To: design
From: engineering manager
Subject: waiter robot kit

Schools and parents who own our block kits want a next step: a small robot that a child of eight or older builds, drives, takes apart and builds again. This kit makes a wheeled waiter figure that carries a tray, has lit eyes and is steered by hand. We plan 20,000 kits a year.

**What it must do**
- Carry a 100 g cup, 50 mm across, in the middle of the tray. The tray stays within 5° of level while driving, and the child can tip it at least 10° by hand to serve.
- Drive at 0.25 m/s or more on smooth indoor floors, and survive being held still or pushed.
- Obey a child who stands 0.4 m away.
- Run 2 hours on four AA cells (IEC LR6, 6 V), at 3 W on average.
- Show its electronics. Teachers ask for this.

**Limits**
- Standing robot, without its hand control: 280 mm high, 210 mm wide, 215 mm deep.
- 1 kg with cells and hand control.
- The child builds it without tools, and every block joint comes apart by hand.
- IEC 62115 for electric toys. The cells may be reached only with a tool, and no loose fastener may come off.

**What it must fit**
- Our blocks: 12 mm thick, 6 mm holes every 12 mm, 4 mm holes at the corners between them, outer holes 9 mm from the edge.
- Our card reader, sold separately, with a three-way 2.54 mm plug.

**Cost and shop**
Factory cost should stay under 25 dollars without cells. We are a toy moulder with our own toolroom. Moulds with side slides cost us much more than plain ones, so use them only where nothing else works. Factory assembly is by hand, with screwdrivers, soldering irons and a hand press.

The designer's answer:

**Keeping a loaded tray level on two wheels**

The cup weighs 1 N. A 50 mm cup needs a clear field inside a raised edge. A tray of 11 × 5 holes is 138 × 66 mm, and with rim strips 8 mm wide on its front and sides it leaves 112 × 59 mm; the torso, 9 mm behind the tray, closes the back. Three rows would leave only 35 mm of depth.

Two driven wheels steer by running differently, so I need no steering gear. The tray's centre lies 60 mm ahead of the axle, so the cup pulls forward with 0.98 N × 60 mm = 59 N mm. The four cells weigh 92 g. Placed 64 mm behind the axle they give 58 N mm back, so they almost cancel the cup. The controller therefore goes on a shelf behind the torso. Stacked inside the torso, its 30 mm would raise the robot from 251.5 to 281.5 mm, over the limit. Turned with its 90 mm side fore and aft, it would make the robot 219.8 mm deep, also too much.

The robot now leans back, and needs a third contact. A rigid foot would take weight off the wheels as the tyres sink. I use an acetal leaf 62 mm behind the axle, with 4 mm of travel to a solid heel. I estimate 0.3 N/mm, so it takes at most 1.2 N within its travel. It starts 0.2 mm above the floor, so the heel limits the lean to 4.2/62, or 3.9°. Two front beams end 1 mm above the floor and catch the robot when it brakes, within 2°.

**Elbows that hold, yet tip**

Cup, arms and tray load each elbow with about 0.05 N m. A free hinge would drop the tray, and a fixed one couldn't serve. Each elbow turns on an acetal pin 0.09 mm larger than its hole in the upper arm. I estimate 0.25 N m of friction a side. A stud on the upper arm stops the forearm at level, and the waist beams stop the tray 11.3° down.

**Blocks a child can pull apart**

Solid plates would weigh about 580 g. Holes and slots remove some 55 %, or 320 g; without them the kit would pass 1 kg. They also leave thin walls that mould without sinks. Plates, bars and beams are ABS, injection moulded. The blocks part through the middle of their edge studs, so they need no slides.

A plain round stud in a stiff hole would be loose or jammed with a few hundredths of scatter. My studs touch only at two narrow crests, 6.09 mm across, and press the hole oval. On the 11-hole bar the side studs more than 24 mm from the middle are relieved along the row and grip across it, so scatter in length doesn't bind.

The cost aim favours repeated shapes: one 5 × 5 mould gives four plates, one 5 × 3 mould gives five, and one short-beam mould gives six beams.

**From 12,500 rpm to a walking toy**

A tyre of 65 mm needs 73 rpm for 0.25 m/s. For cost I take a 130-size brushed motor, 6 V and 12,500 rpm. A worm would reduce it in few pieces, but it would lock when a child pushes the robot. I use a face gear and four spur pairs: 30/9 × (38/24 × 37/10)² = 114.4, which gives 109 rpm and 0.37 m/s. The motor lies along the case. Across it, the 38 mm over its shaft ends plus lids would leave under 4 mm of the width limit.

With drag at a tenth of 0.9 kg, each wheel needs 0.88 N × 32.5 mm / 2 = 0.014 N m. At 90 % a mesh the motor's rated 0.7 mN m gives 0.047 N m. There's no clutch; the motor bridges limit the current to 0.2 V / 0.47 Ω = 0.43 A. A held motor of 6 Ω then takes 1.1 W and the wheel gets 0.088 N m. That puts 9.3 N on the last pair, and with a form factor of 0.34, 9.3 / (3.2 × 0.5 × 0.34) = 17 MPa, modest for acetal.

The gears are moulded acetal at module 0.5. Only the first-stage face gear is PA6, because it idles on the acetal output hub. Three compound gears run on two 2 mm steel pins. Frame and two lids are ABS; the frame does need slides, for its studs and for the bearing of an extra axle socket in its end. The same gearmotor serves both sides.

The cross axle is acetal, 5.8 mm over its ribs, so it turns in a block's 6 mm hole and drives in a cross socket. Half of 8.8 N at 22 mm from the case gives about 8 MPa in it. Bushes hold the ABS rim. The tyre is a hollow rubber moulding, pressed round a core of segments that come out through its beads.

**Power, leads and the hand control**

Radio would need a second supply and more parts, so the handset has three keys on leads 1 m long. It is built of the same blocks. Seven twin leads end in keyed 2.54 mm plugs that fit one way round; motor leads are soldered at the motor and clamped where they leave the case. They climb between the torso plates. Eye leads run down inside the head, and key leads hang behind.

The controller is clear polycarbonate, so the board shows. It measures 90 × 64 × 30 mm, set by four cells side by side and the board above them. Two limited motors draw 0.85 A at most, under the 1.1 A resettable fuse. The bought slide switch carries only 0.1 A, so it works a transistor. A three-pin socket waits for the card reader. The door has two tabs and an M2 screw kept by a nylon washer, and opens with the controller in place.

**Who assembles what**

The factory builds each gearmotor on its inner lid: motor, face gear and frame go on and are screwed down, then the three compound gears, the output gear and the outer lid. It also snaps the eyes and buttons shut, closes the controller, stretches the tyres and pins the elbows. The child builds base and torso, hangs the arms and tray, builds head and handset, then pushes on the wheels, mounts the controller and plugs in the leads.

**Check against the memo**

- Cup field: met, 59 mm for a 50 mm cup.
- Tray level: the body's lean is met at 3.9° worst. That the elbows hold 100 g after the plastic relaxes is to be tested.
- Tipping: met at the elbow, 11.3°. Once the hand lets go, the robot leans back about 2° with the cup aboard, and some 9° from level remain.
- Speed: not shown. The 0.37 m/s is without load at 6 V; with the drag above, 0.25 m/s takes about 4.5 V at the motor. Whether used cells give that after diode and bridges has to be worked out and tested; if not, the gear ratio must fall.
- Held or pushed: to be tested.
- Steering distance: met. The leads start 165 mm up, so half a metre would reach 0.4 m sideways only up to about 0.46 m above the floor; the child would have to kneel or stoop. The key leads are therefore 1 m long, which reaches 0.165 + √(1² − 0.4²) = 1.08 m up, enough for a standing child's hands; more lead trails on the floor, so tripping and tangling have to be tested.
- Two hours: 3 W at 6 V is 0.5 A, or 1 Ah; to be tested.
- Visible electronics: met by the clear cover over the board; its chips, fuse and transistor aren't in the model yet.
- Size: met, 251.5 high, 188.8 wide, 193.8 mm deep, against 280, 210 and 215.
- Mass: about 0.8 kg estimated, to be weighed.
- Building by hand: missed at the wheels, to be tested elsewhere. I estimate 10 to 20 N for a stud, but 35 to 53 N to slide a wheel's sockets along the axle, which is hard for small hands. Before release these sockets must grip less; how much less has to be worked out, since the same grip keeps the wheels on. The model below still has these tight sockets. The shoulder plate and the handset's 11-hole bars each sit on up to six studs, so 60 to 120 N pulled straight; unless they peel off easily from one end, their studs must grip less too.
- IEC 62115: to be tested; tool access and the captive screw are provided.
- Block fit: met, 12 mm thick, 6 mm holes every 12 mm, 4 mm ones at the corners, 9 mm to the edge.
- Card reader fit: three pins at 2.54 mm are provided; to be tested with the reader's plug.
- Slides: the rim, mouth, eye case, button case and cell holder need them too; whether plainer shapes would do is still to be worked out.
- Cost: not costed; the 25 dollars must be checked before release. Repeated shapes, brushed motors and a wired handset serve it; 42 moulded shapes work against it.

Two weak spots stay open. Without encoders the robot will drift when its motors differ; the controller needs a trim for this. With a cup aboard the front beams clear the floor by only about 1 mm, so a door sill will stop it. Please tell me whether it must cross sills; if so, the beams must end higher.

design.py (build123d, millimetres) builds the pieces and their assembly, and ends with product, the parts list, where each made piece names the folder of its shop programs. Its other words: bodies: what moves as one, the first standing still; joins: how the copies of a body hold; joints: a tree, each at 0 in the pose drawn; holds_by: the pair that keeps a setting, or hand, or load; lifts_off: kept on by its weight, or free to be pulled out; stops: copies that meet at the end of a range; couples: gears, screws, belts and cables; rolls: how it runs on the floor; cables: drawn only; order: each copy with the way it comes from, and how far; show: about six seconds of the product at work; set: formed after fitting; along: threaded on before the wire is fixed; beside: lies by the product; carries: the load of its use; yearly: how many are made in a year; spec: the ratings, loads, sizes and flows of such a product; turn: leaves its place by turning; drives: what moves each axis; tools: tool points with their payload. Part 1 of 3:

FILE: design.py
"""Block waiter robot: a two-wheeled figure of perforated kit blocks, with tray, LED eyes, controller and handset."""

import math
from functools import cache

from build123d import *


DRAFT = 0.6  # on all deep walls of the mouldings
TAPER = math.tan(math.radians(DRAFT))
GRIP, AXLE_GRIP = 0.09, 0.02  # the crests of a stud or peg, and the tips of a cross axle, are so much larger than their hole
CREST_W, RELIEF = 1, 0.02  # beside its two crests a stud is clear of the hole, which is only pressed oval: 10 to 20 N pull it out
EDGE = 0.4  # broken edge of the blocks
WALL_R, PLAN_R, ROOT_R = 0.7, 0.9, 0.4  # inside corners between floor and wall, between walls, and at the roots of ribs and bosses
SNAP_PLAY = 0.25  # room behind a catch once the piece is home, so that it clicks in although the lengths scatter

# Block system: 6 mm holes on the grid, 4 mm holes at the cell corners, slots between them
PITCH = 12
THICK = 12
MARGIN = 9  # from the last large hole to the edge
CORNER = 3
BIG = 6
SMALL = 4
LAND, SOCKET_LAND, BEAM_LAND = 2.2, 1.2, 0.5  # holes and sockets are straight so far to each side of the parting, and then open with the draft
SLOT_L, SLOT_END, SLOT_NECK = 6, 3.5, 2.8
STUD_L, STUD_TIP = 5.8, 1.5
STUD_SLOT_W, STUD_SLOT_L = 2, 3
FAR_RELIEF, FAR_CREST_W = 0.15, 3  # the outer studs of the long bar grip across their row, and are relieved along it
HOLLOW_STUD_L, HOLLOW_STUD_BORE = 4.6, 3.8
BLADE_T = 1.8
PEG_L = 4.5

# Sprung rear skid. Tyres and axles sink 1 mm; the leaf (0.3 N/mm) gives way, so the weight stays on the wheels, and the robot
# leans back 3 degrees empty and 2 degrees loaded, which keeps the front beams 1 to 2 mm off the floor
SKID_LIFT, SKID_TRAVEL = 0.2, 4
LEAF_T, LEAF_R, LEAF_L, LEAF_SLOPE = 1.2, 6.5, 21, 14
SKID_LEG, SKID_WALL = 12, 2.2

# Cross axle system
AXLE_D, AXLE_RIB = 5.8, 2.2
AXLE_L = 72
BUSH_D, BUSH_L = 10, 8
# Bush, rim and output gear keep a wheel on: like a block's hole they grip at two places only, by GRIP, and are pressed oval
RIB_PLAY, HUB_RELIEF, OUTPUT_RELIEF = 0.1, 0.6, 0.1  # room beside the axle's ribs, and over the tips of the two free ones
OUTPUT_GRIP_Z = 6  # between its wheel and the crown gear the output hub is free to give

# Flat beams
BEAM_W, BEAM_T = 12, 6
BEAM_END, BEAM_CORNER = 7.5, 4.5
BEAM_WALL, BEAM_RECESS, BEAM_EDGE = 1.1, 1.8, 0.3
L_BEAM_STEP = 15  # from the corner hole to the first hole of the other arm

# Hinge blocks of the arms
UPPER_ARM_HOLES, FOREARM_HOLES = 3, 6
EAR_TIP = 7  # the ear's end beyond the pin
LAP_PLAY = 0.15
ELBOW_HEAD_D, ELBOW_HEAD_T, ELBOW_PIN_L, ELBOW_CROSS = 7.6, 1.5, 9.8, (4.2, 1.3)
ELBOW_GRIP = 0.09  # the pin is so tight in both ears: about 0.25 N m of friction once relaxed, against 0.05 of the loaded tray
ELBOW_SWING = 11.3  # degrees that the tray tips down before it meets the waist beams

# Small grey and coloured trim pieces
ARC_R, ARC_W, ARC_T = 30, 8, 6
ARC_HOLE_ANGLE, ARC_HOLE_R, ARC_PEG, ARC_END_HOLE = 33, 29.5, 2, 2.5
MOUTH_BLOCK = (33, 8, 6)
MOUTH_PEG, MOUTH_COLLAR = 3.5, (5.4, 1.5)
MOUTH_RISE = math.sqrt(ARC_R ** 2 - PITCH ** 2)  # from its two pegs to the centre of the arc
STRIP_W, STRIP_T, STRIP_NOSE_T = 8, 3, 1
STRIP_TAIL, STRIP_NOSE, STRIP_BEVEL = 3.5, 5.8, 4

# Shoulder gear and its pin
COG_TEETH, COG_TIP_R, COG_T = 18, 26, 12
COG_BORE_R, COG_EDGE_R, COG_ROOT_R, COG_BAND = 20.3, 22.3, 23.5, 4
COG_WEB, COG_HUB_D, COG_BOSS_D, COG_RIB = 1.6, 16, 9, (1.2, 9)
CAP_D, CAP_T, CAP_NECK, CAP_PIN_L = 12, 2, 1, 36

# Wheel
TYRE_R, TYRE_W = 32.5, 30
TREAD_BLOCKS, TREAD_DEEP, TREAD_ROW = 16, 1.1, 10.5
TYRE_WALL, TYRE_SIDE, TYRE_STRETCH = 3.2, 2.6, 0.1
RIM_D, RIM_W, RIM_BORE, RIM_HUB_D = 31, 28, 23, 9.5
RIM_SEAT_D, RIM_FLANGE, RIM_KEY = 27.4, 1.5, 1.8
SPOKES, SPOKE_T = 8, 1.3

# Gearmotor, in its own frame: z is the output axis, pointing outward, and x points up
CASE_W, CASE_D, CASE_FRAME_W = 32, 24, 21
CASE_LOW = -21
CASE_HIGH = 50.8
CASE_WALL, CASE_CORNER, LID_FLOOR, LID_EDGE, LID_SEAM = 1.5, 2.5, 1.4, 1.5, 0.2
CASE_STUDS = (-12, 12, 36)
LID_MARK_X, LID_MARK_D = 24, 3
CASE_SCREWS = ((47.2, -8.4), (-16.7, 7.6))
LID_SCREW_Z = CASE_W / 2 - 2.8  # the seat of their heads
CASE_WEB = (0.6, 1.6)  # between motor and gears
END_AXIS_Z = 2  # of the socket in the end face
LEAD_NOTCH_Y, LEAD_IN = 3, 0.3
MODULE, PRESSURE, BACKLASH = 0.5, 20, 0.08
PINION_TEETH, CROWN_TEETH, END_TEETH = 9, 30, 36
WIDE_PAIR, FAST_PAIR = (24, 38), (10, 37)  # teeth of pinion and wheel
SHIFT = 0.3  # profile shift of the small pinions
RATIO = CROWN_TEETH / PINION_TEETH * (WIDE_PAIR[1] / WIDE_PAIR[0] * FAST_PAIR[1] / FAST_PAIR[0]) ** 2  # 114.4
PIN_A = MODULE * sum(WIDE_PAIR) / 2
PIN_B = PIN_A + MODULE * sum(FAST_PAIR) / 2
GEAR_PIN_D, PIN_PLAY, PIN_GRIP, PIN_BOSS_R = 2, 0.15, 0.03, 2.4
LONG_PIN, SHORT_PIN = (-3, 15), (1.5, 13.5)  # the ends of the pins at PIN_A and PIN_B along z
LAYERS = ((2.2, 3.6), (4.5, 6.1), (7, 9.6), (10.3, 13.5))  # faces of the four wheels along z; with all float taken up they stay 0.3 apart
GEAR_FLOAT, FOURTH_HUB_TOP = 0.2, 12.5
GEAR_GATE_R, GATE_DIMPLE = 3.5, (2.4, 0.5)  # the gate's mark lies sunk in the wheel's face
HUB_D, HUB_END_D, AXLE_PASS_D, JOURNAL_PLAY, CROWN_PLAY = 8.4, 8, 6.4, 0.2, 0.25
HUB_END = LID_FLOOR + GEAR_FLOAT - CASE_W / 2  # the inner lid's floor takes the wheel's inward thrust here
CROWN_RING, END_RING, CROWN_DISC, CROWN_LIFT = (7.3, 8.7), (8.7, 10), 1.2, 0.2
CROWN_COLLAR, CROWN_DROP = (10.2, 1), 0.05  # on its seat the crown gear is in true mesh, and can go no deeper
MOTOR_X, MOTOR_Z = 17.3, -7  # the can's front and axis
PINION_L, PINION_X = 6, 12.6
CROWN_ROOT = MOTOR_Z + MODULE * (PINION_TEETH / 2 + SHIFT + 1.3) + CROWN_DROP
END_ROOT = -MODULE * (WIDE_PAIR[1] / 2 + 1.3)

# Brushed motor to the sizes of the FA-130
MOTOR_D, MOTOR_FLATS, MOTOR_BODY, MOTOR_CAP = 20.1, 15.1, 25, 5
MOTOR_BOSS_D, MOTOR_BOSS_H, MOTOR_REAR_D, MOTOR_REAR_H = 6.1, 1.6, 10, 2.3
MOTOR_SHAFT_D, MOTOR_SHAFT_L, MOTOR_STUB_L = 2, 9.4, 1.3
MOTOR_TAG_Y, MOTOR_TAG_L = 6.6, 2.4
MOTOR_RPM, MOTOR_RATED, MOTOR_STALL, MESH_EFFICIENCY = 12500, 0.0007, 0.0036, 0.9
IDLE_AMPS, STALL_AMPS = 0.1, 1
SENSE_OHMS, SENSE_VOLTS = 0.47, 0.2  # the bridges chop at 0.43 A: a held motor takes 1.1 W, and the gear teeth 17 MPa
MOTOR_PEAK = MOTOR_STALL * (SENSE_VOLTS / SENSE_OHMS - IDLE_AMPS) / (STALL_AMPS - IDLE_AMPS)

# Thread-forming screws 2.2 and their holes
SCREW_D, SCREW_HEAD_D, SCREW_HEAD_H = 2.2, 4.2, 1.8
SHORT_SCREW, LONG_SCREW = 6.5, 16
PILOT_D, CLEAR_D, SINK_D, BOSS_D = 1.85, 2.5, 4.6, 4.8

# Leads end in keyed plugs on 2.54 mm pin headers; the openings of modules and controller pass a plug one way round only
PORT, PORT_KEY = (7.2, 3), 1.3
HEADER_PITCH, HEADER_PIN, HEADER_PIN_L, HEADER_TAIL, PAD_HOLE = 2.54, 0.64, 5.8, 7.2, 1
PLUG_L, PLUG_PLAY, PLUG_RIDGE, PLUG_GRIP = 15, 0.4, (0.6, 1.5), 0.04

# Eye module: z points forward from its back, x toward its outer end
EYE = (34, 11.8, 12)
EYE_WALL = 1.2
EYE_WINDOW, EYE_WINDOW_X = (13.4, 7), -8.8
EYE_LED_X, LED_PITCH = -9.5, 2.54
EYE_STUD_X = -5
EYE_PEG_X = EYE_STUD_X + PITCH / 2
EYE_BOARD, EYE_BOARD_Z, EYE_HEADER_X = (31.2, 8.8, 1), 4.3, 9.5
EYE_PORT_Z = EYE_BOARD_Z + EYE_BOARD[2] + HEADER_PITCH / 2
EYE_BARBS_X, EYE_BARB, EYE_BARB_H = (-10.5, 0), 0.4, 1.5

# Button module: z up from the deck, the lead leaves toward -y
BUTTON = (22, 35, 11)
BUTTON_WALL = 1.3
BUTTON_WINDOW = (12.5, 25)
BARB_Y, BARB_SLOT = 11, (1.5, 6.4)
BARB, BARB_L, BARB_TOP = 0.5, 5, BUTTON_WALL - SNAP_PLAY
BUTTON_BOARD, BUTTON_HEADER_Y = (18.4, 30.6, 1), -9.9
BUTTON_BOARD_Z = BUTTON[2] - BUTTON_WALL - BUTTON_BOARD[2]
BUTTON_PORT_Z = BUTTON_BOARD_Z - HEADER_PITCH / 2
KEY, KEY_Y, KEY_UNDER, KEY_SKIRT_D = (10, 9, 2.5), 3.5, 3.7, 8.6
KEY_GRIP, KEY_LEG, KEY_LUG_X, KEY_LUG_Z = 0.09, (1.4, 2), 7.3, (-1.3, -0.1)
KEY_SPLAY = math.tan(math.radians(3))  # of its legs
KEY_SLOT, KEY_SLOT_X = (5.2, 2.8), 5.45  # in the board

# Tactile switches: body width, body height, plunger diameter, overall height
KEY_SWITCH = (4.5, 3.2, 2.5, 5)
PANEL_SWITCH = (6, 3.5, 3.5, 9.5)
SWITCH_TRAVEL = 0.25
SLIDE_BODY, SLIDE_LEVER, SLIDE_TRAVEL, SLIDE_PEG_X = (8.6, 4.4, 4.5), (2, 1.5, 5), 2, 4.1

# Leads: the diameter of a core, and the gap that clamps it where it leaves a gearmotor
WIRE_D, PINCH = 1, 0.8

# Controller: origin in the middle of its underside
CTRL = (90, 64, 30)
CTRL_SEAM, CTRL_WALL, CTRL_TOP_R, CTRL_BOTTOM_R, CTRL_EDGE = 20.5, 2, 5, 4, 1.5
CTRL_PANEL, PANEL_WAIST, RIM_HIGH, CTRL_GROOVE = (71, 52), (3.5, 30), 0.8, 0.5
COVER_PAD_X, COVER_PAD_W = 8, 4
CTRL_LIP = 1.5
CTRL_POSTS = [(x, y) for x in (-38.5, 38.5) for y in (-21, 21)]
CTRL_SCREW_Z, HOLDER_FOOT_Z = 10.6, 12.1
BOARD, BOARD_Z = (84, 58, 1.6), 20.4
BOARD_TOP = BOARD_Z + BOARD[2]
POWER_AT, READER_AT, PANEL_KEYS_AT = (21, 19), (22, 5), ((10.5, 5), (20.5, -10))
READER_RIM = (13, 9)
MOTOR_PORTS, EYE_PORTS = ((-14, -20), (-27, -20)), ((-14, -7), (-27, -7))  # right, left
KEY_PORTS = ((-27, 7), (-27, 20), (-14, 7))
PORTS = (*MOTOR_PORTS, *EYE_PORTS, *KEY_PORTS)
BUZZER_AT = (-14, 19)

# Cell bay for four IEC LR6 (AA) cells, 49.2 to 50.5 long; they slide in from the back
CELL_D, CELL_L, CELL_PITCH, CELL_Z = 14.3, 50.3, 14.8, 9.35
BAY_W, BAY_FRONT, BAY_BACK = 4 * CELL_PITCH, -26.9, 29.6
HOLDER_WALL, HOLDER_L, HOLDER_BACK, HOLDER_LOW, HOLDER_ROOF = 1.3, 83, 26.5, 4, 16.7

# Bought cell contacts: a pip for the plus pole and a conical spring, 9 high when free, for the minus pole
CONTACT_T, CONTACT_W, CONTACT_H, CONTACT_PIP = 0.4, 10.2, 10, (4.4, 0.8)
CONTACT_TAB, CONTACT_TAB_HOLE, CONTACT_SLOT, CONTACT_LIP = (1.5, 8.6), 1.7, 0.6, 1.2
SPRING_WIRE, SPRING_R, SPRING_TURNS, SPRING_FREE = 0.6, (3.7, 1.9), 5, 9
SPRING_FITTED = BAY_BACK - BAY_FRONT - 2 * CONTACT_T - CONTACT_PIP[1] - CELL_L  # 4.6, at about 6 N
CONTACT_TABS = [(s * 1.5 * CELL_PITCH, BAY_FRONT + CONTACT_T / 2) for s in (-1, 1)]  # plus, minus
STAKE_D, STAKE_STEP, STAKE_HEAD = 2, 5.6, (3.2, 0.6)

# Battery door in the back wall: two tabs in the floor, and a captive ISO 7045 M2 screw in a brass insert
DOOR_W, DOOR_T, DOOR_PLAY, DOOR_TAB, DOOR_SWING = 62, 2.2, 0.2, (6, 1.4, 3.6), 42
DOOR_SCREW_D, DOOR_SCREW_L, DOOR_HEAD, DOOR_SEAT_Y, DOOR_BOSS_D = 2, 6, (4, 1.6), 30.1, 6.2
INSERT_D, INSERT_L, RETAINER = 3, 4, (3.6, 1.92, 0.5)

# Heights and places in the robot, all set by the block grid
AXLE_Z = TYRE_R
BASE_Z = AXLE_Z + PITCH
HALF_5, HALF_3 = 2 * PITCH + MARGIN, PITCH + MARGIN
WAIST_Z = BASE_Z + HALF_5 + BEAM_T / 2
TORSO_Z = WAIST_Z + BEAM_T / 2 + HALF_3
SHOULDER_Z = TORSO_Z + HALF_3 + THICK / 2
SHOULDER_TOP = SHOULDER_Z + THICK / 2
BROW_Z = SHOULDER_TOP + 2 * HALF_5 + THICK / 2 + PITCH
EYE_Z, FACE_Z = BROW_Z - PITCH, BROW_Z - 2 * PITCH
FACE_Y = -MARGIN - THICK
MOUTH_Z = FACE_Z - 1.5 * PITCH
ARM_X = 5 * PITCH
ELBOW_Z = TORSO_Z - 2 * PITCH
TRAY_Y, TRAY_TOP = -5 * PITCH, ELBOW_Z + MARGIN + THICK
BRACKET_Y = PITCH + THICK / 2 + HALF_5
CTRL_Y, CTRL_Z = BRACKET_Y + PITCH, TORSO_Z + MARGIN + THICK
TIE_Y = HALF_5 + THICK / 2
CASE_X = PITCH + THICK / 2 + CASE_W / 2
WHEEL_PLAY = 0.4  # between the case and the inner bush
RIM_Z = CASE_W / 2 + WHEEL_PLAY + BUSH_L + RIM_W / 2
HANDSET_X, HANDSET_Y = 45, 178  # the middle of the front beam's back face, on the floor

RISING = (Align.CENTER, Align.CENTER, Align.MIN)
HANGING = (Align.CENTER, Align.CENTER, Align.MAX)
TURNED = Rot(180, 0, 0)

# The faces that the plugs seat on in an eye and a button module: z points out along the plug, x toward its key
EYE_HEADER = Plane((EYE_HEADER_X, -PORT_KEY / 2, EYE_PORT_Z), x_dir=(0, 1, 0), z_dir=(1, 0, 0)).location
BUTTON_HEADER = Plane((-PORT_KEY / 2, BUTTON_HEADER_Y, BUTTON_PORT_Z), x_dir=(1, 0, 0), z_dir=(0, -1, 0)).location


# ---------------------------------------------------------------- features that many pieces share

def level(z):
    return Plane.XY.offset(z)


def extrude_drafted(amount, angle=DRAFT, both=False, mode=Mode.ADD, outline=None):
    """Extrudes the pending sketch along z so that it narrows by the draft angle; a negative angle widens it."""
    prisms = []
    for prism in extrude(outline, amount=amount, dir=(0, 0, 1), mode=Mode.PRIVATE).solids():
        start = prism.faces().sort_by(Axis.Z)[0 if amount > 0 else -1].center()
        parting = Plane(start, z_dir=(0, 0, amount))
        prism = prism.draft(prism.faces().filter_by(Plane.XY, reverse=True), parting, angle)
        prisms += [prism, prism.mirror(parting)] if both else [prism]
    add(prisms, mode=mode)


def revolve_section(*points, mode=Mode.ADD):
    """Turns a section of (radius, z) points about the z axis."""
    with BuildSketch(Plane.XZ) as section:
        Polygon(*points, align=None)
    revolve(section.sketch, Axis.Z, mode=mode)


def row(count, step=PITCH):
    """Places of evenly spaced holes, about zero."""
    return [(k - (count - 1) / 2) * step for k in range(count)]


def facing(at, out):
    """The place of a stud that stands on an edge and points outward in the xy plane."""
    return Plane((*at, 0), x_dir=(-out[1], out[0], 0), z_dir=(*out, 0)).location


def relieve(hole, length, crests=2):
    """Cuts a stud back under the size of its hole, but for narrow crests; the first lies toward +x."""
    with BuildSketch(level(-0.4)) as section:
        Circle(hole / 2 - RELIEF)
        with PolarLocations(0, crests // 2, angular_range=180):
            Rectangle(2 * hole, CREST_W)
    extrude_drafted(length + 1, mode=Mode.INTERSECT, outline=section.sketch)


@cache
def stud(far=False):
    """Slotted, round-tipped stud with a crest on each cheek; its root reaches into the wall.
    A far stud has its crests beside the slot, so that it goes in although its distance from the middle of the row varies."""
    with BuildPart() as part:
        with Locations((0, 0, STUD_L)):
            Cylinder((BIG + GRIP) / 2, STUD_L + 0.4, align=HANGING, rotation=(0, 0, 90))
        fillet(part.edges().sort_by(Axis.Z)[-1], STUD_TIP)
        if far:
            with BuildSketch(level(-0.4)):
                Circle(BIG / 2 - FAR_RELIEF)
                Rectangle(FAR_CREST_W, 2 * BIG)
            extrude_drafted(STUD_L + 1, mode=Mode.INTERSECT)
        else:
            relieve(BIG, STUD_L)
        with Locations((0, 0, 1)):
            Box(STUD_SLOT_W, 2 * BIG, STUD_SLOT_L, align=RISING, mode=Mode.SUBTRACT)
    return part.part


def plug_side(hole, length):
    """Section of a plug from its root to its chamfered tip: it follows the taper of the hole, and its last part is straight."""
    r, tip = (hole + GRIP) / 2, length - 0.4
    straight = max(0, tip - LAND)
    return (0, -0.4), (r + (straight + 0.4) * TAPER, -0.4), (r, straight), (r, tip), (r - 0.3, length)


@cache
def hollow_stud():
    bore = HOLLOW_STUD_BORE / 2
    with BuildPart() as part:
        revolve_section(*plug_side(BIG, HOLLOW_STUD_L), (bore + 0.05, HOLLOW_STUD_L), (bore, 0), (0, 0))
        relieve(BIG, HOLLOW_STUD_L)
    return part.part


@cache
def blade_stud():
    """Relieved along x, so that it goes in although its distance from a round stud varies."""
    with BuildPart() as part:
        revolve_section(*plug_side(BIG, HOLLOW_STUD_L), (0, HOLLOW_STUD_L))
        with BuildSketch(level(-1)):
            Rectangle(BLADE_T, 2 * BIG)
        extrude_drafted(HOLLOW_STUD_L + 2, mode=Mode.INTERSECT)
    return part.part


@cache
def peg(length=PEG_L, crests=2):
    """Peg of the 4 mm system; with four crests it holds in a slot that runs either way."""
    with BuildPart() as part:
        revolve_section(*plug_side(SMALL, length), (0, length))
        relieve(SMALL, length, crests)
    return part.part


@cache
def tapered_hole(d, land=LAND):
    r, past = d / 2, THICK / 2 + 1
    wide = r + (past - land) * TAPER
    with BuildPart() as part:
        revolve_section((0, -past), (wide, -past), (r, -land), (r, land), (wide, past), (0, past))
    return part.part


@cache
def slot():
    """Waisted coring slot, widened in the middle to take a 4 mm peg."""
    a, b = SLOT_L / 2, SLOT_END / 2
    neck = [(x, SLOT_NECK / 2) for x in (1, -1)]
    with BuildPart() as part:
        with BuildSketch():
            Polygon((a, b), *neck, (-a, b), (-a, -b), *[(-x, -y) for x, y in neck], (a, -b), align=None)
        extrude_drafted(THICK / 2 + 1, -DRAFT, both=True)
        add(tapered_hole(SMALL))
    return part.part


def perforation(xs, ys):
    """All holes and slots of a block whose large holes lie in these columns and rows."""
    ribs_x, ribs_y = ([v - PITCH / 2 for v in line] + [line[-1] + PITCH / 2] for line in (xs, ys))
    return ([Pos(x, y) * tapered_hole(BIG) for x in xs for y in ys]
            + [Pos(x, y) * tapered_hole(SMALL) for x in ribs_x for y in ribs_y]
            + [Pos(x, y) * slot() for x in xs for y in ribs_y]
            + [Pos(x, y) * Rot(0, 0, 90) * slot() for x in ribs_x for y in ys])


def break_faces(part, size=EDGE):
    """Chamfers the outline of the two flat sides."""
    sides = part.faces().sort_by(Axis.Z)
    chamfer(sides[0].outer_wire().edges() + sides[-1].outer_wire().edges(), size)


def faces_at(part, z):
    return part.faces().filter_by(Plane.XY).filter_by_position(Axis.Z, z - 0.01, z + 0.01)


def round_roots(part, *heights):
    """Fillets the roots of the ribs and bosses that stand free on the floors at these heights."""
    roots = [edge for z in heights for floor in faces_at(part, z) for wire in floor.inner_wires() for edge in wire.edges()]
    fillet(roots, ROOT_R)


def cut_pocket(outline, floor, mouth):
    """Cuts a drafted pocket whose floor is blended into its walls."""
    with BuildPart(mode=Mode.PRIVATE) as room:
        extrude_drafted(mouth - floor, -DRAFT, outline=Pos(0, 0, floor) * outline)
        fillet(faces_at(room, floor).edges(), WALL_R)
    add(room.part, mode=Mode.SUBTRACT)


@cache
def cross(grip=0):
    """Section of the cross axle, or of a socket that grips the tips of its ribs."""
    with BuildSketch() as section:
        Rectangle(2 * AXLE_D, AXLE_RIB)
        Rectangle(AXLE_RIB, 2 * AXLE_D)
        Circle((AXLE_D - grip) / 2, mode=Mode.INTERSECT)
    return section.sketch


@cache
def sprung_cross(relief):
    """Section of a socket that grips the two ribs along x and is clear of the others, so that its hub is the spring."""
    with BuildSketch() as section:
        Rectangle(2 * AXLE_D, AXLE_RIB + RIB_PLAY)
        Circle((AXLE_D - GRIP) / 2, mode=Mode.INTERSECT)
        Rectangle(AXLE_RIB + RIB_PLAY, 2 * AXLE_D)
        Circle(AXLE_D / 2 + relief, mode=Mode.INTERSECT)
    return section.sketch


@cache
def cross_socket(low, parting, high, grip=AXLE_GRIP, land=SOCKET_LAND, relief=0):
    """Room for an axle: it grips next to the parting and opens toward both ends. With a relief it is sprung."""
    straight = max(low, parting - land), min(high, parting + land)
    section = sprung_cross(relief) if relief else cross(grip)
    with BuildPart() as part:
        with BuildSketch(level(straight[0])):
            add(section)
        extrude(amount=straight[1] - straight[0])
        for start, end in zip(straight, (low, high)):
            if start != end:
                with BuildSketch(level(start)):
                    add(section)
                extrude_drafted(end - start, -DRAFT)
    return part.part


@cache
def cross_shank(length):
    """Cross axle that hangs from z = 0, with a lead-in at both ends."""
    r = AXLE_D / 2
    with BuildPart() as part:
        extrude(cross(), amount=-length)
        revolve_section((0, 0), (r - 0.5, 0), (r + 0.1, -0.6), (r + 0.1, 0.6 - length), (r - 0.5, -length), (0, -length), mode=Mode.INTERSECT)
    return part.part


# ---------------------------------------------------------------- blocks and beams

def block(columns, rows, locating=math.inf):
    """Perforated block. The -y and +x edges have studs at the odd holes, the opposite edges at the even ones.
    On the long edges, those further from the middle than `locating` are far studs."""
    xs, ys = row(columns), row(rows)
    a, b = xs[-1] + MARGIN, ys[-1] + MARGIN
    with BuildPart() as part:
        with BuildSketch():
            RectangleRounded(2 * a, 2 * b, CORNER)
        extrude_drafted(THICK / 2, both=True)
        break_faces(part)
        add([facing((x, s * b), (0, s)) * stud(far=abs(x) > locating) for s, line in ((-1, xs[::2]), (1, xs[1::2])) for x in line]
            + [facing((s * a, y), (s, 0)) * stud() for s, line in ((1, ys[::2]), (-1, ys[1::2] or ys)) for y in line])
        add(perforation(xs, ys), mode=Mode.SUBTRACT, clean=False)
    return part.part


def make_plate_11x5():
    return block(11, 5)


def make_plate_11x3():
    return block(11, 3)


def make_plate_5x5():
    return block(5, 5)


def make_plate_5x3():
    return block(5, 3)


def make_bar_11x1():
    return block(11, 1, locating=2 * PITCH)


def make_bar_5x1():
    return block(5, 1)


def make_rear_skid():
    """A five-hole bar. At its -x end a looped leaf is the third floor contact, with a heel as its stop; the leg at its +x end props the shelf."""
    xs = row(5)
    top, leg_y, heel_y = CTRL_Z - THICK - BASE_Z, SKID_LEG / 2 - MARGIN, MARGIN - SKID_WALL / 2
    sole, window = SKID_LIFT - BASE_Z, (top - HALF_5) / 3
    with BuildSketch() as leaf:
        with Locations(Pos(sole + LEAF_R, heel_y) * Rot(0, 0, LEAF_SLOPE - 90) * Pos(LEAF_L / 2, 0)):
            SlotCenterToCenter(LEAF_L, 2 * LEAF_R)
            SlotCenterToCenter(LEAF_L, 2 * (LEAF_R - LEAF_T), mode=Mode.SUBTRACT)
        with Locations((sole + LEAF_R, 0.5 - MARGIN)):
            Rectangle(2 * PITCH, 3 * PITCH, align=Align.MIN, mode=Mode.SUBTRACT)
        with Locations((CORNER - HALF_5, -MARGIN)):  # its root is blended into the bar
            Rectangle(2 * CORNER, 0.6, align=Align.MIN)
        fillet(leaf.vertices().filter_by_position(Axis.Y, -MARGIN - 0.1, -MARGIN + 0.1).sort_by(Axis.X)[1:3], 1)
        fillet(leaf.vertices().filter_by_position(Axis.Y, MARGIN + 1, 2 * MARGIN).group_by(Axis.X)[-1], 0.4)
    with BuildPart() as part:
        with BuildSketch():
            RectangleRounded(2 * HALF_5, 2 * MARGIN, CORNER / 2)
            with Locations((0, leg_y)):
                RectangleRounded(top, SKID_LEG, CORNER / 2, align=(Align.MIN, Align.CENTER))
            with Locations((sole + LEAF_T + SKID_TRAVEL, heel_y)):
                RectangleRounded(PITCH, SKID_WALL, 1, align=(Align.MIN, Align.CENTER))
        extrude_drafted(THICK / 2, both=True)
        break_faces(part)
        extrude_drafted(THICK / 2, both=True, outline=leaf.sketch)
        with Locations(*[facing((x, -MARGIN), (0, -1)) for x in xs[2::2]], facing((top, leg_y), (1, 0))):
            add(stud())
        with BuildSketch():
            with Locations(*[((HALF_5 + top - SKID_WALL) / 2 + x, leg_y) for x in row(3, window)]):
                RectangleRounded(window - SKID_WALL, SKID_LEG - 2 * SKID_WALL, 1)
        extrude_drafted(THICK / 2, -DRAFT, both=True, mode=Mode.SUBTRACT)
        add(perforation(xs, [0]), mode=Mode.SUBTRACT, clean=False)
    return part.part


def hinge_block(holes, odd_side, pin_room):
    """Bar with a half-thick ear round the origin; its mate lies along +y, laps it from below and swings toward -x."""
    xs = [PITCH * (k + 1) for k in range(holes)]
    end, centre, ring = xs[-1] + MARGIN, MARGIN - EAR_TIP, BIG / 2 + 1
    with BuildPart() as part:
        with BuildSketch() as outline:
            with Locations((centre, 0)):
                Rectangle(end - centre, 2 * MARGIN, align=(Align.MIN, Align.CENTER))
                Circle(MARGIN)
            fillet(outline.vertices().group_by(Axis.X)[-1], CORNER)
        extrude_drafted(THICK / 2, both=True)
        break_faces(part)
        with BuildSketch():  # the lap; the ring of the first hole stays whole
            with Locations((MARGIN + LAP_PLAY, 0)):
                Rectangle(2 * PITCH, 2 * PITCH, align=(Align.MAX, Align.CENTER))
            with Locations((PITCH, 0)):
                Circle(ring, mode=Mode.SUBTRACT)
        extrude_drafted(-THICK / 2 - 1, -DRAFT, mode=Mode.SUBTRACT)
        with BuildLine(mode=Mode.PRIVATE) as swing:
            CenterArc((0, 0), PITCH, 90, ELBOW_SWING + 4)
        with BuildSketch():  # room for the mate's ring
            SlotArc(swing.edge(), 2 * (ring + LAP_PLAY))
        extrude_drafted(THICK / 2 + 1, -DRAFT, mode=Mode.SUBTRACT)
        odd, even = xs[::-2], [x for x in xs[-2::-2] if x > PITCH]
        with Locations(*[facing((x, odd_side * MARGIN), (0, odd_side)) for x in odd],
                       *[facing((x, -odd_side * MARGIN), (0, -odd_side)) for x in even], facing((end, 0), (1, 0))):
            add(stud())
        with BuildSketch():  # the slot next to the pin is narrower
            with Locations((PITCH / 2 + 0.4, 0)):
                Rectangle(SLOT_NECK - 0.4, SLOT_L - 0.4)
        extrude_drafted(THICK / 2, -DRAFT, mode=Mode.SUBTRACT)
        with BuildSketch() as coring:  # the ear is cored from its lap face
            Circle(EAR_TIP - 1.2)
            Circle(ring + 0.1, mode=Mode.SUBTRACT)
            with Locations((centre + 0.6, 0)):
                Rectangle(PITCH, 2 * PITCH, align=(Align.MIN, Align.CENTER), mode=Mode.SUBTRACT)
            fillet(coring.vertices().group_by(Axis.X)[-1], 0.5)
        extrude_drafted(3.3, mode=Mode.SUBTRACT)
        add(pin_room, mode=Mode.SUBTRACT)
        with Locations((0, 0, THICK / 2)):
            Cylinder(ELBOW_HEAD_D / 2 + 0.15, ELBOW_HEAD_T, align=HANGING, mode=Mode.SUBTRACT)
        add([hole for hole in perforation(xs, [0]) if hole.position.length > PITCH / 2], mode=Mode.SUBTRACT, clean=False)
    return part.part


def make_upper_arm():
    return hinge_block(UPPER_ARM_HOLES, 1, tapered_hole(BIG))


def make_forearm():
    return hinge_block(FOREARM_HOLES, -1, cross_socket(0, 0, THICK / 2, ELBOW_GRIP, LAND))


def make_elbow_pin():
    """Friction pivot: its round journal follows the taper of the upper arm's hole, and its cross shank is pressed into the forearm."""
    r, head, journal = (BIG + ELBOW_GRIP) / 2, ELBOW_HEAD_D / 2, THICK / 2 - ELBOW_HEAD_T - 0.1
    tapered = THICK / 2 - ELBOW_HEAD_T - LAND
    with BuildPart() as part:
        revolve_section((0, ELBOW_HEAD_T), (head, ELBOW_HEAD_T), (head, 0), (r + tapered * TAPER, 0), (r, -tapered), (r, LEAD_IN - journal),
                        (r - LEAD_IN, -journal), (0, -journal))
        add(cross_shank(ELBOW_PIN_L))
        with BuildSketch(level(ELBOW_HEAD_T)):
            with PolarLocations(0, 2, angular_range=180):
                Rectangle(*ELBOW_CROSS)
        extrude_drafted(-journal, mode=Mode.SUBTRACT)
    return part.part


def beam_holes(large, small, pockets):
    """Cores a beam out from both sides, leaving a ring round each hole, and pierces it."""
    with BuildSketch() as recess:
        add(pockets)
        for places, d in ((large, BIG), (small, SMALL)):
            with Locations(*places):
                Circle(d / 2 + BEAM_WALL, mode=Mode.SUBTRACT)
    for side in (1, -1):
        extrude(recess.sketch.moved(Pos(0, 0, side * BEAM_T / 2)), amount=BEAM_RECESS, dir=(0, 0, -side), mode=Mode.SUBTRACT)
    add([Pos(*at) * tapered_hole(d, BEAM_LAND) for places, d in ((large, BIG), (small, SMALL)) for at in places], mode=Mode.SUBTRACT)


def beam(holes):
    length = (holes - 1) * PITCH + 2 * BEAM_END
    with BuildSketch() as pocket:
        RectangleRounded(length - 2 * BEAM_WALL, BEAM_W - 2 * BEAM_WALL, BEAM_CORNER - BEAM_WALL)
    with BuildPart() as part:
        with BuildSketch():
            RectangleRounded(length, BEAM_W, BEAM_CORNER)
        extrude_drafted(BEAM_T / 2, both=True)
        break_faces(part, BEAM_EDGE)
        beam_holes([(x, 0) for x in row(holes)], [(x, 0) for x in row(holes - 1)], pocket.sketch)
    return part.part


def make_beam_5():
    return beam(5)


def make_beam_11():
    return beam(11)


def make_l_beam():
    """The corner hole is the origin; one arm runs along -y, the other along +x."""
    down, out, r = 3 * PITCH, L_BEAM_STEP + 2 * PITCH, BEAM_W / 2
    inner = r - BEAM_WALL
    with BuildSketch() as pockets:
        with Locations((0, -down)):
            Rectangle(2 * inner, down + inner, align=(Align.CENTER, Align.MIN))
            Circle(inner)
        with Locations((out, 0)):
            Rectangle(out - r - 0.3, 2 * inner, align=(Align.MAX, Align.CENTER))
            Circle(inner)
    with BuildPart() as part:
        with BuildSketch() as outline:
            Polygon((-r, r), (-r, -down), (r, -down), (r, -r), (out, -r), (out, r), align=None)
            fillet([v for v in outline.vertices() if abs(v.X + v.Y) < 0.1], 1.5)
            with Locations((0, -down), (out, 0)):
                Circle(r)
        extrude_drafted(BEAM_T / 2, both=True)
        break_faces(part, BEAM_EDGE)
        large = [(0, -k * PITCH) for k in range(4)] + [(L_BEAM_STEP + k * PITCH, 0) for k in range(3)]
        beam_holes(large, [(x - PITCH / 2, 0) if x else (0, y + PITCH / 2) for x, y in large[1:]], pockets.sketch)
    return part.part


# ---------------------------------------------------------------- trim

def make_mouth():
    """Quarter ring from +x to +y, with a peg at one end and a hole at the other."""
    middle = Rot(0, 0, 45)
    holes = [middle * Pos(ARC_HOLE_R, y) for y in row(3, PITCH / 2)] + [middle * Rot(0, 0, a) * Pos(ARC_R, 0) for a in (-ARC_HOLE_ANGLE, ARC_HOLE_ANGLE)]
    with BuildPart() as part:
        with BuildSketch():
            Circle(ARC_R + ARC_W / 2)
            Circle(ARC_R - ARC_W / 2, mode=Mode.SUBTRACT)
            Rectangle(2 * ARC_R, 2 * ARC_R, align=Align.MIN, mode=Mode.INTERSECT)
        extrude_drafted(ARC_T / 2, both=True)
        with BuildSketch(level(ARC_T / 2)):
            Circle(ARC_R + ARC_W / 2 - 1)
            Circle(ARC_R - ARC_W / 2 + 1, mode=Mode.SUBTRACT)
            with Locations((ARC_END_HOLE + 1, 1.5)):
                Rectangle(2 * ARC_R, 2 * ARC_R, align=Align.MIN, mode=Mode.INTERSECT)
            with Locations(*holes):
                Circle(SMALL / 2 + 1.2, mode=Mode.SUBTRACT)
        extrude_drafted(-0.8, 5, mode=Mode.SUBTRACT)
        with Locations(*[middle * Pos(MOUTH_RISE, y, -ARC_T / 2) for y in (-PITCH, PITCH)]):  # sockets for the block's pegs
            Cylinder(SMALL / 2, MOUTH_PEG + 0.2, align=RISING, mode=Mode.SUBTRACT)
        with Locations(*holes):
            add(tapered_hole(SMALL), mode=Mode.SUBTRACT)
        with Locations(facing((ARC_R, 0), (0, -1))):
            add(peg(ARC_PEG))
        with Locations(facing((0, ARC_R), (-1, 0))):
            Cylinder(SMALL / 2, 2 * ARC_END_HOLE, mode=Mode.SUBTRACT)
    return part.part


def make_mouth_block():
    length, width, thick = MOUTH_BLOCK
    collar_d, collar_l = MOUTH_COLLAR
    with BuildPart() as part:
        with BuildSketch():
            RectangleRounded(length, width, 0.8)
        extrude_drafted(thick / 2, both=True)
        with Locations(*[facing((x, width / 2), (0, 1)) for x in row(2)]):
            add(peg())
        with Locations(*[facing((x, -width / 2 - collar_l), (0, -1)) for x in (-PITCH, PITCH)]):
            Cylinder(collar_d / 2, collar_l + 0.4, align=HANGING)
            add(peg(MOUTH_PEG))
        with GridLocations(PITCH / 2, 0, 5, 1):
            Cylinder(SMALL / 2, thick, mode=Mode.SUBTRACT)
    return part.part


def strip(rings):
    """Thin rim strip; its +x end is bevelled from below so that a fingernail lifts it."""
    xs = row(rings, PITCH / 2)
    tail, nose = xs[0] - STRIP_TAIL, xs[-1] + STRIP_NOSE
    with BuildPart() as part:
        with BuildSketch(Plane.XZ):
            Polygon((tail, 0), (nose - STRIP_BEVEL + 0.5, 0), (nose, STRIP_T - STRIP_NOSE_T), (nose, STRIP_T), (tail, STRIP_T), align=None)
        extrude(amount=STRIP_W / 2, both=True)
        with BuildSketch(level(STRIP_T)):
            Rectangle(xs[-1] - xs[0], STRIP_W - 2)
            with GridLocations(PITCH / 2, 0, rings, 1):
                Circle(SMALL / 2 + 0.6, mode=Mode.SUBTRACT)
        extrude(amount=-0.4, mode=Mode.SUBTRACT)
        with Locations(*[(x, 0, STRIP_T) for x in xs]):
            Cylinder(SMALL / 2, 1.6, align=HANGING, mode=Mode.SUBTRACT)
        with Locations(*[Pos(x, 0) * TURNED for x in (xs[0], xs[-1])]):
            add(peg(crests=4))
    return part.part


def make_strip_7():
    return strip(7)


def make_strip_5():
    return strip(5)


def make_shoulder_gear():
    """Kit gear with teeth that are bevelled to both sides."""
    h, band, web = COG_T / 2, COG_BAND / 2, COG_WEB / 2
    with BuildPart() as tooth:
        for z, tip, half in ((-h, COG_EDGE_R + 0.7, 0.35), (-band, COG_TIP_R, 0.8), (band, COG_TIP_R, 0.8), (h, COG_EDGE_R + 0.7, 0.35)):
            root = COG_BORE_R + 1
            foot = half + 0.25 * (tip - root)
            with BuildSketch(level(z)):
                Polygon((root, -foot), (tip, -half), (tip, half), (root, foot), align=None)
        loft(ruled=True)
    side = [(COG_ROOT_R, band), (COG_EDGE_R, h), (COG_BORE_R, h), (COG_BORE_R - 0.15, web), (0, web)]
    with BuildPart() as part:
        revolve_section(*side, *[(r, -z) for r, z in reversed(side)])
        fillet(faces_at(part, web).edges() + faces_at(part, -web).edges(), WALL_R)
        with PolarLocations(0, COG_TEETH):
            add(tooth.part)
        with BuildSketch() as hub:
            Circle(COG_HUB_D / 2)
            with PolarLocations(PITCH, 4):
                Circle(COG_BOSS_D / 2)
            fillet([v for v in hub.vertices() if abs(v.X * v.Y) > 1], 0.5)
        extrude_drafted(h, 2 * DRAFT, both=True)
        round_roots(part, web, -web)
        with BuildSketch():  # ribs from the cross sockets to the rim
            with PolarLocations(PITCH, 2):
                Rectangle(COG_BORE_R + 0.5 - PITCH, COG_RIB[0], align=(Align.MIN, Align.CENTER))
        extrude_drafted(COG_RIB[1] / 2, both=True)
        for way in (1, -1):  # groove round the hub
            with BuildSketch(level(way * h)):
                Circle(COG_HUB_D / 2 - 1.5)
                Circle(COG_BOSS_D / 2, mode=Mode.SUBTRACT)
            extrude_drafted(way * (web - h), 2 * DRAFT, mode=Mode.SUBTRACT)
            fillet(faces_at(part, way * web).sort_by(SortBy.AREA)[0].edges(), WALL_R)
        with GridLocations(PITCH, 0, 3, 1):
            add(cross_socket(-h, 0, h), mode=Mode.SUBTRACT)
        with GridLocations(0, 2 * PITCH, 1, 2):
            add(tapered_hole(BIG), mode=Mode.SUBTRACT)
    return part.part


def make_capped_pin():
    with BuildPart() as part:
        revolve_section((0, 0), (COG_BOSS_D / 2, 0), (COG_BOSS_D / 2, CAP_NECK), (CAP_D / 2, CAP_NECK + 0.1), (CAP_D / 2, CAP_NECK + CAP_T - 0.5),
                        (CAP_D / 2 - 0.4, CAP_NECK + CAP_T - 0.1), (CAP_D / 6, CAP_NECK + CAP_T), (0, CAP_NECK + CAP_T))
        with Locations((0, 0, 1)):
            add(cross_shank(CAP_PIN_L + 1))
    return part.part


# ---------------------------------------------------------------- wheel

def rim_keys(mode):
    """Two ribs across the rim's seat that drive the tyre."""
    with GridLocations(RIM_SEAT_D, 0, 2, 1):
        Box(RIM_KEY, RIM_KEY, RIM_W - RIM_FLANGE, mode=mode)


def make_tyre():
    """Hollow balloon tyre with four staggered rows of tread blocks; its wall, of 80 Shore A, carries the weight."""
    r, w, bead, lip = TYRE_R, TYRE_W / 2, RIM_SEAT_D / 2 - TYRE_STRETCH, RIM_W / 2 - RIM_FLANGE
    floor = r - TREAD_DEEP
    inside, side = floor - TYRE_WALL, w - TYRE_SIDE
    with BuildPart() as part:
        with BuildSketch(Plane.XZ):
            with BuildLine():
                ThreePointArc((r - 2.3, -TREAD_ROW), (r, 0), (r - 2.3, TREAD_ROW))
                ThreePointArc((inside - 1.7, 2 - TREAD_ROW), (inside, 0), (inside - 1.7, TREAD_ROW - 2))
                for s in (1, -1):
                    ThreePointArc((r - 2.3, s * TREAD_ROW), (r - 5.4, s * (w - 1.2)), (r - 9.5, s * w))
                    ThreePointArc((r - 9.5, s * w), (r - 13.5, s * (w - 0.3)), (RIM_D / 2 + 0.1, s * (RIM_W / 2 - 0.3)))
                    Polyline((RIM_D / 2 + 0.1, s * (RIM_W / 2 - 0.3)), (RIM_D / 2 + 0.1, s * lip), (bead, s * (lip - 0.2)), (bead, s * (lip - 2.8)),
                             (RIM_D / 2 + 0.8, s * (lip - 2.4)), (RIM_D / 2 + 2.6, s * (side - 0.5)), (r - 10.5, s * side))
                    ThreePointArc((r - 10.5, s * side), (r - 7.8, s * (side - 0.9)), (inside - 1.7, s * (TREAD_ROW - 2)))
            make_face()
        revolve(axis=Axis.Z)
        rim_keys(Mode.SUBTRACT)
        gap = 180 / TREAD_BLOCKS
        with BuildPart(mode=Mode.PRIVATE) as centre_groove:
            with BuildSketch(Plane.XZ):
                with BuildLine():
                    ThreePointArc((floor, 0.1), (floor - 0.5, TREAD_ROW / 2), (floor - 2.1, TREAD_ROW - 0.6))
                    Polyline((floor - 2.1, TREAD_ROW - 0.6), (r + 1, TREAD_ROW + 0.8), (r + 1, 0.1), (floor, 0.1))
                make_face()
            revolve(axis=Axis.Z, revolution_arc=gap - 0.5)
        with BuildPart(mode=Mode.PRIVATE) as shoulder_groove:
            with BuildSketch(Plane.XZ):
                with BuildLine():
                    ThreePointArc((floor - 2.3, TREAD_ROW - 0.3), (r - 6, w - 2.2), (r - 10, w + 0.4))
                    Polyline((r - 10, w + 0.4), (r + 1, w + 0.4), (r + 1, TREAD_ROW + 1.2), (floor - 2.3, TREAD_ROW - 0.3))
                make_face()
            revolve(axis=Axis.Z, revolution_arc=gap - 0.5)
        half = [centre_groove.part, Rot(0, 0, gap) * shoulder_groove.part]
        with PolarLocations(0, TREAD_BLOCKS, start_angle=0.3):
            add(half + [Rot(0, 0, gap) * groove.mirror(Plane.XY) for groove in half], mode=Mode.SUBTRACT, clean=False)
    return part.part


def make_rim():
    """The spokes lie in the outer, +z half."""
    h = RIM_W / 2
    side = [(RIM_SEAT_D / 2, h - RIM_FLANGE - 0.2), (RIM_D / 2, h - RIM_FLANGE), (RIM_D / 2, h - 0.3), (RIM_D / 2 - 0.3, h), (RIM_BORE / 2 + 0.15, h)]
    with BuildPart() as part:
        revolve_section(*side, (RIM_BORE / 2, 0), *[(r, -z) for r, z in reversed(side)])
        rim_keys(Mode.ADD)
        with BuildSketch():
            Circle(RIM_HUB_D / 2)
        extrude_drafted(h, both=True)
        with BuildSketch():
            with PolarLocations(RIM_HUB_D / 2 - 0.6, SPOKES, start_angle=180 / SPOKES):
                Rectangle((RIM_BORE - RIM_HUB_D) / 2 + 1.4, SPOKE_T + 0.1, align=(Align.MIN, Align.CENTER))
        extrude_drafted(h - 0.6)
        add(cross_socket(-h, 0, h, relief=HUB_RELIEF), mode=Mode.SUBTRACT)
    return part.part


def make_axle():
    with BuildPart() as part:
        add(cross_shank(AXLE_L))
    return part.part


def make_bush():
    with BuildPart() as part:
        with BuildSketch():
            Circle(BUSH_D / 2)
        extrude_drafted(BUSH_L / 2, both=True)
        break_faces(part)
        add(cross_socket(-BUSH_L / 2, 0, BUSH_L / 2, relief=HUB_RELIEF), mode=Mode.SUBTRACT)
    return part.part


# ---------------------------------------------------------------- gearmotor

def involute(angle):
    return math.tan(angle) - angle


def half_tooth(teeth, shift, radius):
    """Half the angle that an involute tooth spans at this radius, in radians."""
    pressure, pitch_r = math.radians(PRESSURE), MODULE * teeth / 2
    thickness = MODULE * (math.pi / 2 + 2 * shift * math.tan(pressure)) - BACKLASH / 2
    return thickness / (2 * pitch_r) + involute(pressure) - involute(math.acos(min(1, pitch_r * math.cos(pressure) / radius)))


def spur_teeth(teeth, z0, z1, shift=0, gap_first=False):
    """Adds an involute gear between two heights, with a tooth or a gap toward +x."""
    pitch_r, step = MODULE * teeth / 2, 2 * math.pi / teeth
    tip, root = pitch_r + MODULE * (1 + shift), pitch_r - MODULE * (1.25 - shift)
    base = max(pitch_r * math.cos(math.radians(PRESSURE)), root)
    flank = [(r, half_tooth(teeth, shift, r)) for r in (base, (base + tip) / 2, tip)]
    foot, edges = flank[0][1], []
    for k in range(teeth):
        def at(r, a, middle=(k + gap_first / 2) * step):
            return r * math.cos(middle + a), r * math.sin(middle + a), z0
        edges += [Edge.make_three_point_arc(*[at(r, s * a) for r, a in flank]) for s in (-1, 1)]
        edges += [Edge.make_line(at(tip, -flank[2][1]), at(tip, flank[2][1])), Edge.make_line(at(root, foot), at(root, step - foot))]
        edges += [Edge.make_line(at(root, s * foot), at(base, s * foot)) for s in (-1, 1) if base > root]
    extrude(Face(Wire(edges)), amount=z1 - z0, dir=(0, 0, 1))

def crown_teeth(teeth, mate, shift, ring, root_z, way):
    """Adds face gear teeth that stand on root_z and mesh with a spur gear; at each radius they are that gear's rack."""
    axis = MODULE * (mate / 2 + shift + 1.3)
    with BuildPart(mode=Mode.PRIVATE) as tooth:
        for r in ring:
            rolling = r * mate / teeth
            slope = math.tan(math.acos(MODULE * mate / 2 * math.cos(math.radians(PRESSURE)) / rolling))
            half = math.pi * r / teeth - rolling * half_tooth(mate, shift, rolling) - BACKLASH
            low, high = ((z, max(0.08, half + (axis - rolling - z) * slope)) for z in (-0.1, 2.2 * MODULE))
            with BuildSketch(Plane.YZ.offset(r)):
                Polygon(*[(s * w, root_z + way * z) for s, (z, w) in ((-1, low), (1, low), (1, high), (-1, high))], align=None)
        loft(ruled=True)
    with PolarLocations(0, teeth, start_angle=180 / teeth):
        add(tooth.part)


def pin_bore(low, high):
    """Running bore of a cluster gear, with a lead-in at both ends."""
    r = (GEAR_PIN_D + PIN_PLAY) / 2
    revolve_section((0, low), (r + 0.2, low), (r, low + 0.2), (r, high - 0.2), (r + 0.2, high), (0, high), mode=Mode.SUBTRACT)


def gate_dimple(face):
    with Locations((GEAR_GATE_R, 0, face)):
        Cylinder(GATE_DIMPLE[0] / 2, GATE_DIMPLE[1], align=RISING, mode=Mode.SUBTRACT)


def pin_seat(x, d, mouth, floor):
    """Blind hole for a gear pin, with a lead-in."""
    into = math.copysign(LEAD_IN, floor - mouth)
    with BuildPart(mode=Mode.PRIVATE) as hole:
        revolve_section((0, mouth), (d / 2 + LEAD_IN, mouth), (d / 2, mouth + into), (d / 2, floor), (0, floor))
    add(Pos(x, 0) * hole.part, mode=Mode.SUBTRACT)


def hub_radius(z):
    """The output hub tapers toward its inner end."""
    return HUB_END_D / 2 + (z - HUB_END) * TAPER


def make_pinion():
    r = MOTOR_SHAFT_D / 2 - 0.02
    with BuildPart() as part:
        spur_teeth(PINION_TEETH, 0, PINION_L, SHIFT)
        revolve_section((0, 0), (r + 0.15, 0), (r, LEAD_IN), (r, PINION_L), (0, PINION_L), mode=Mode.SUBTRACT)
    return part.part


def make_crown_gear():
    """First stage, of nylon, since it idles on the acetal output hub; its collar centres it in the inner lid until the hub is in."""
    foot, back, top = CROWN_ROOT - CROWN_COLLAR[1], CROWN_ROOT + CROWN_DISC, LAYERS[0][1] + 2 * GEAR_FLOAT
    collar, rim = CROWN_COLLAR[0] / 2, CROWN_RING[1] + 0.1
    low, high = (hub_radius(z) + CROWN_PLAY / 2 for z in (foot, top))
    with BuildPart() as part:
        revolve_section((0, foot), (collar, foot), (collar, CROWN_ROOT), (rim, CROWN_ROOT), (rim, back), (0, back))
        crown_teeth(CROWN_TEETH, PINION_TEETH, SHIFT, CROWN_RING, CROWN_ROOT, -1)
        spur_teeth(WIDE_PAIR[0], back, top, gap_first=True)
        revolve_section((0, foot), (low, foot), (high, top - LEAD_IN), (high + LEAD_IN, top), (0, top), mode=Mode.SUBTRACT)
    return part.part


def make_second_gear():
    top = LAYERS[2][0] - GEAR_FLOAT
    with BuildPart() as part:
        spur_teeth(WIDE_PAIR[1], *LAYERS[0])
        spur_teeth(FAST_PAIR[0], LAYERS[0][1], top, SHIFT)
        pin_bore(LAYERS[0][0], top)
        gate_dimple(LAYERS[0][0])
    return part.part


def make_third_gear():
    with BuildPart() as part:
        spur_teeth(FAST_PAIR[1], *LAYERS[1], -SHIFT)
        spur_teeth(FAST_PAIR[0], LAYERS[1][1], LAYERS[3][0], SHIFT, gap_first=True)
        pin_bore(LAYERS[1][0], LAYERS[3][0])
        gate_dimple(LAYERS[1][0])
    return part.part


def make_fourth_gear():
    """Its pinion is cored, and its hub is short, so that the lid's boss reaches in."""
    with BuildPart() as part:
        spur_teeth(FAST_PAIR[1], *LAYERS[2], -SHIFT)
        spur_teeth(WIDE_PAIR[0], LAYERS[2][1], LAYERS[3][1], gap_first=True)
        revolve_section((0, LAYERS[3][1]), (0, FOURTH_HUB_TOP), (2.2, FOURTH_HUB_TOP), (2.25, LAYERS[2][1]), (4.05, LAYERS[2][1]), (4.1, LAYERS[3][1]),
                        mode=Mode.SUBTRACT)
        pin_bore(LAYERS[2][0], FOURTH_HUB_TOP)
        gate_dimple(LAYERS[2][0])
    return part.part


def make_output_gear():
    """Its cross socket runs right through and takes an axle from either side; hub end and wheel face bear on the two lids."""
    end, (low, high) = CASE_W / 2 - GEAR_FLOAT, LAYERS[3]
    with BuildPart() as part:
        revolve_section((0, HUB_END), (HUB_END_D / 2 - 0.2, HUB_END), (hub_radius(HUB_END + 0.5), HUB_END + 0.5), (hub_radius(low), low),
                        (HUB_D / 2, high), (HUB_D / 2, end - LEAD_IN), (HUB_D / 2 - LEAD_IN, end), (0, end))
        spur_teeth(WIDE_PAIR[1], low, high)
        add(cross_socket(HUB_END, OUTPUT_GRIP_Z, end, relief=OUTPUT_RELIEF), mode=Mode.SUBTRACT)
    return part.part


def make_end_gear():
    """The third axle connection, in the end face; z runs along the case."""
    back = END_ROOT - CROWN_DISC
    with BuildPart() as part:
        revolve_section((0, CASE_LOW), (HUB_END_D / 2 - 0.3, CASE_LOW), (HUB_END_D / 2, CASE_LOW + 0.3), (HUB_END_D / 2 + 0.1, back),
                        (END_RING[1] + 0.05, back), (END_RING[1] + 0.05, END_ROOT), (0, END_ROOT))
        crown_teeth(END_TEETH, WIDE_PAIR[1], 0, END_RING, END_ROOT, 1)
        add(cross_socket(CASE_LOW, back, back, land=2 * SOCKET_LAND), mode=Mode.SUBTRACT)
    return part.part


def pilot_holes(places, mouth, floor):
    """Cored holes for thread-forming screws, between two heights."""
    with BuildSketch(level(mouth)) as holes:
        with Locations(*places):
            Circle(PILOT_D / 2)
    extrude_drafted(floor - mouth, mode=Mode.SUBTRACT, outline=holes.sketch)


def case_outline(inset):
    with Locations(((CASE_LOW + CASE_HIGH) / 2, 0)):
        RectangleRounded(CASE_HIGH - CASE_LOW - 2 * inset, CASE_D - 2 * inset, CASE_CORNER - inset)


def case_room(inset, seat_r):
    """The inside of the case; the seats of the screws fill two of its corners."""
    with BuildSketch() as room:
        case_outline(inset)
        for x, y in CASE_SCREWS:
            with Locations((x + math.copysign(seat_r, x), y + math.copysign(seat_r, y))):
                RectangleRounded(4 * seat_r, 4 * seat_r, seat_r, mode=Mode.SUBTRACT)
        fillet([v for at in CASE_SCREWS for v in room.vertices().sort_by_distance((*at, 0))[2:4]], PLAN_R)
    return room.sketch
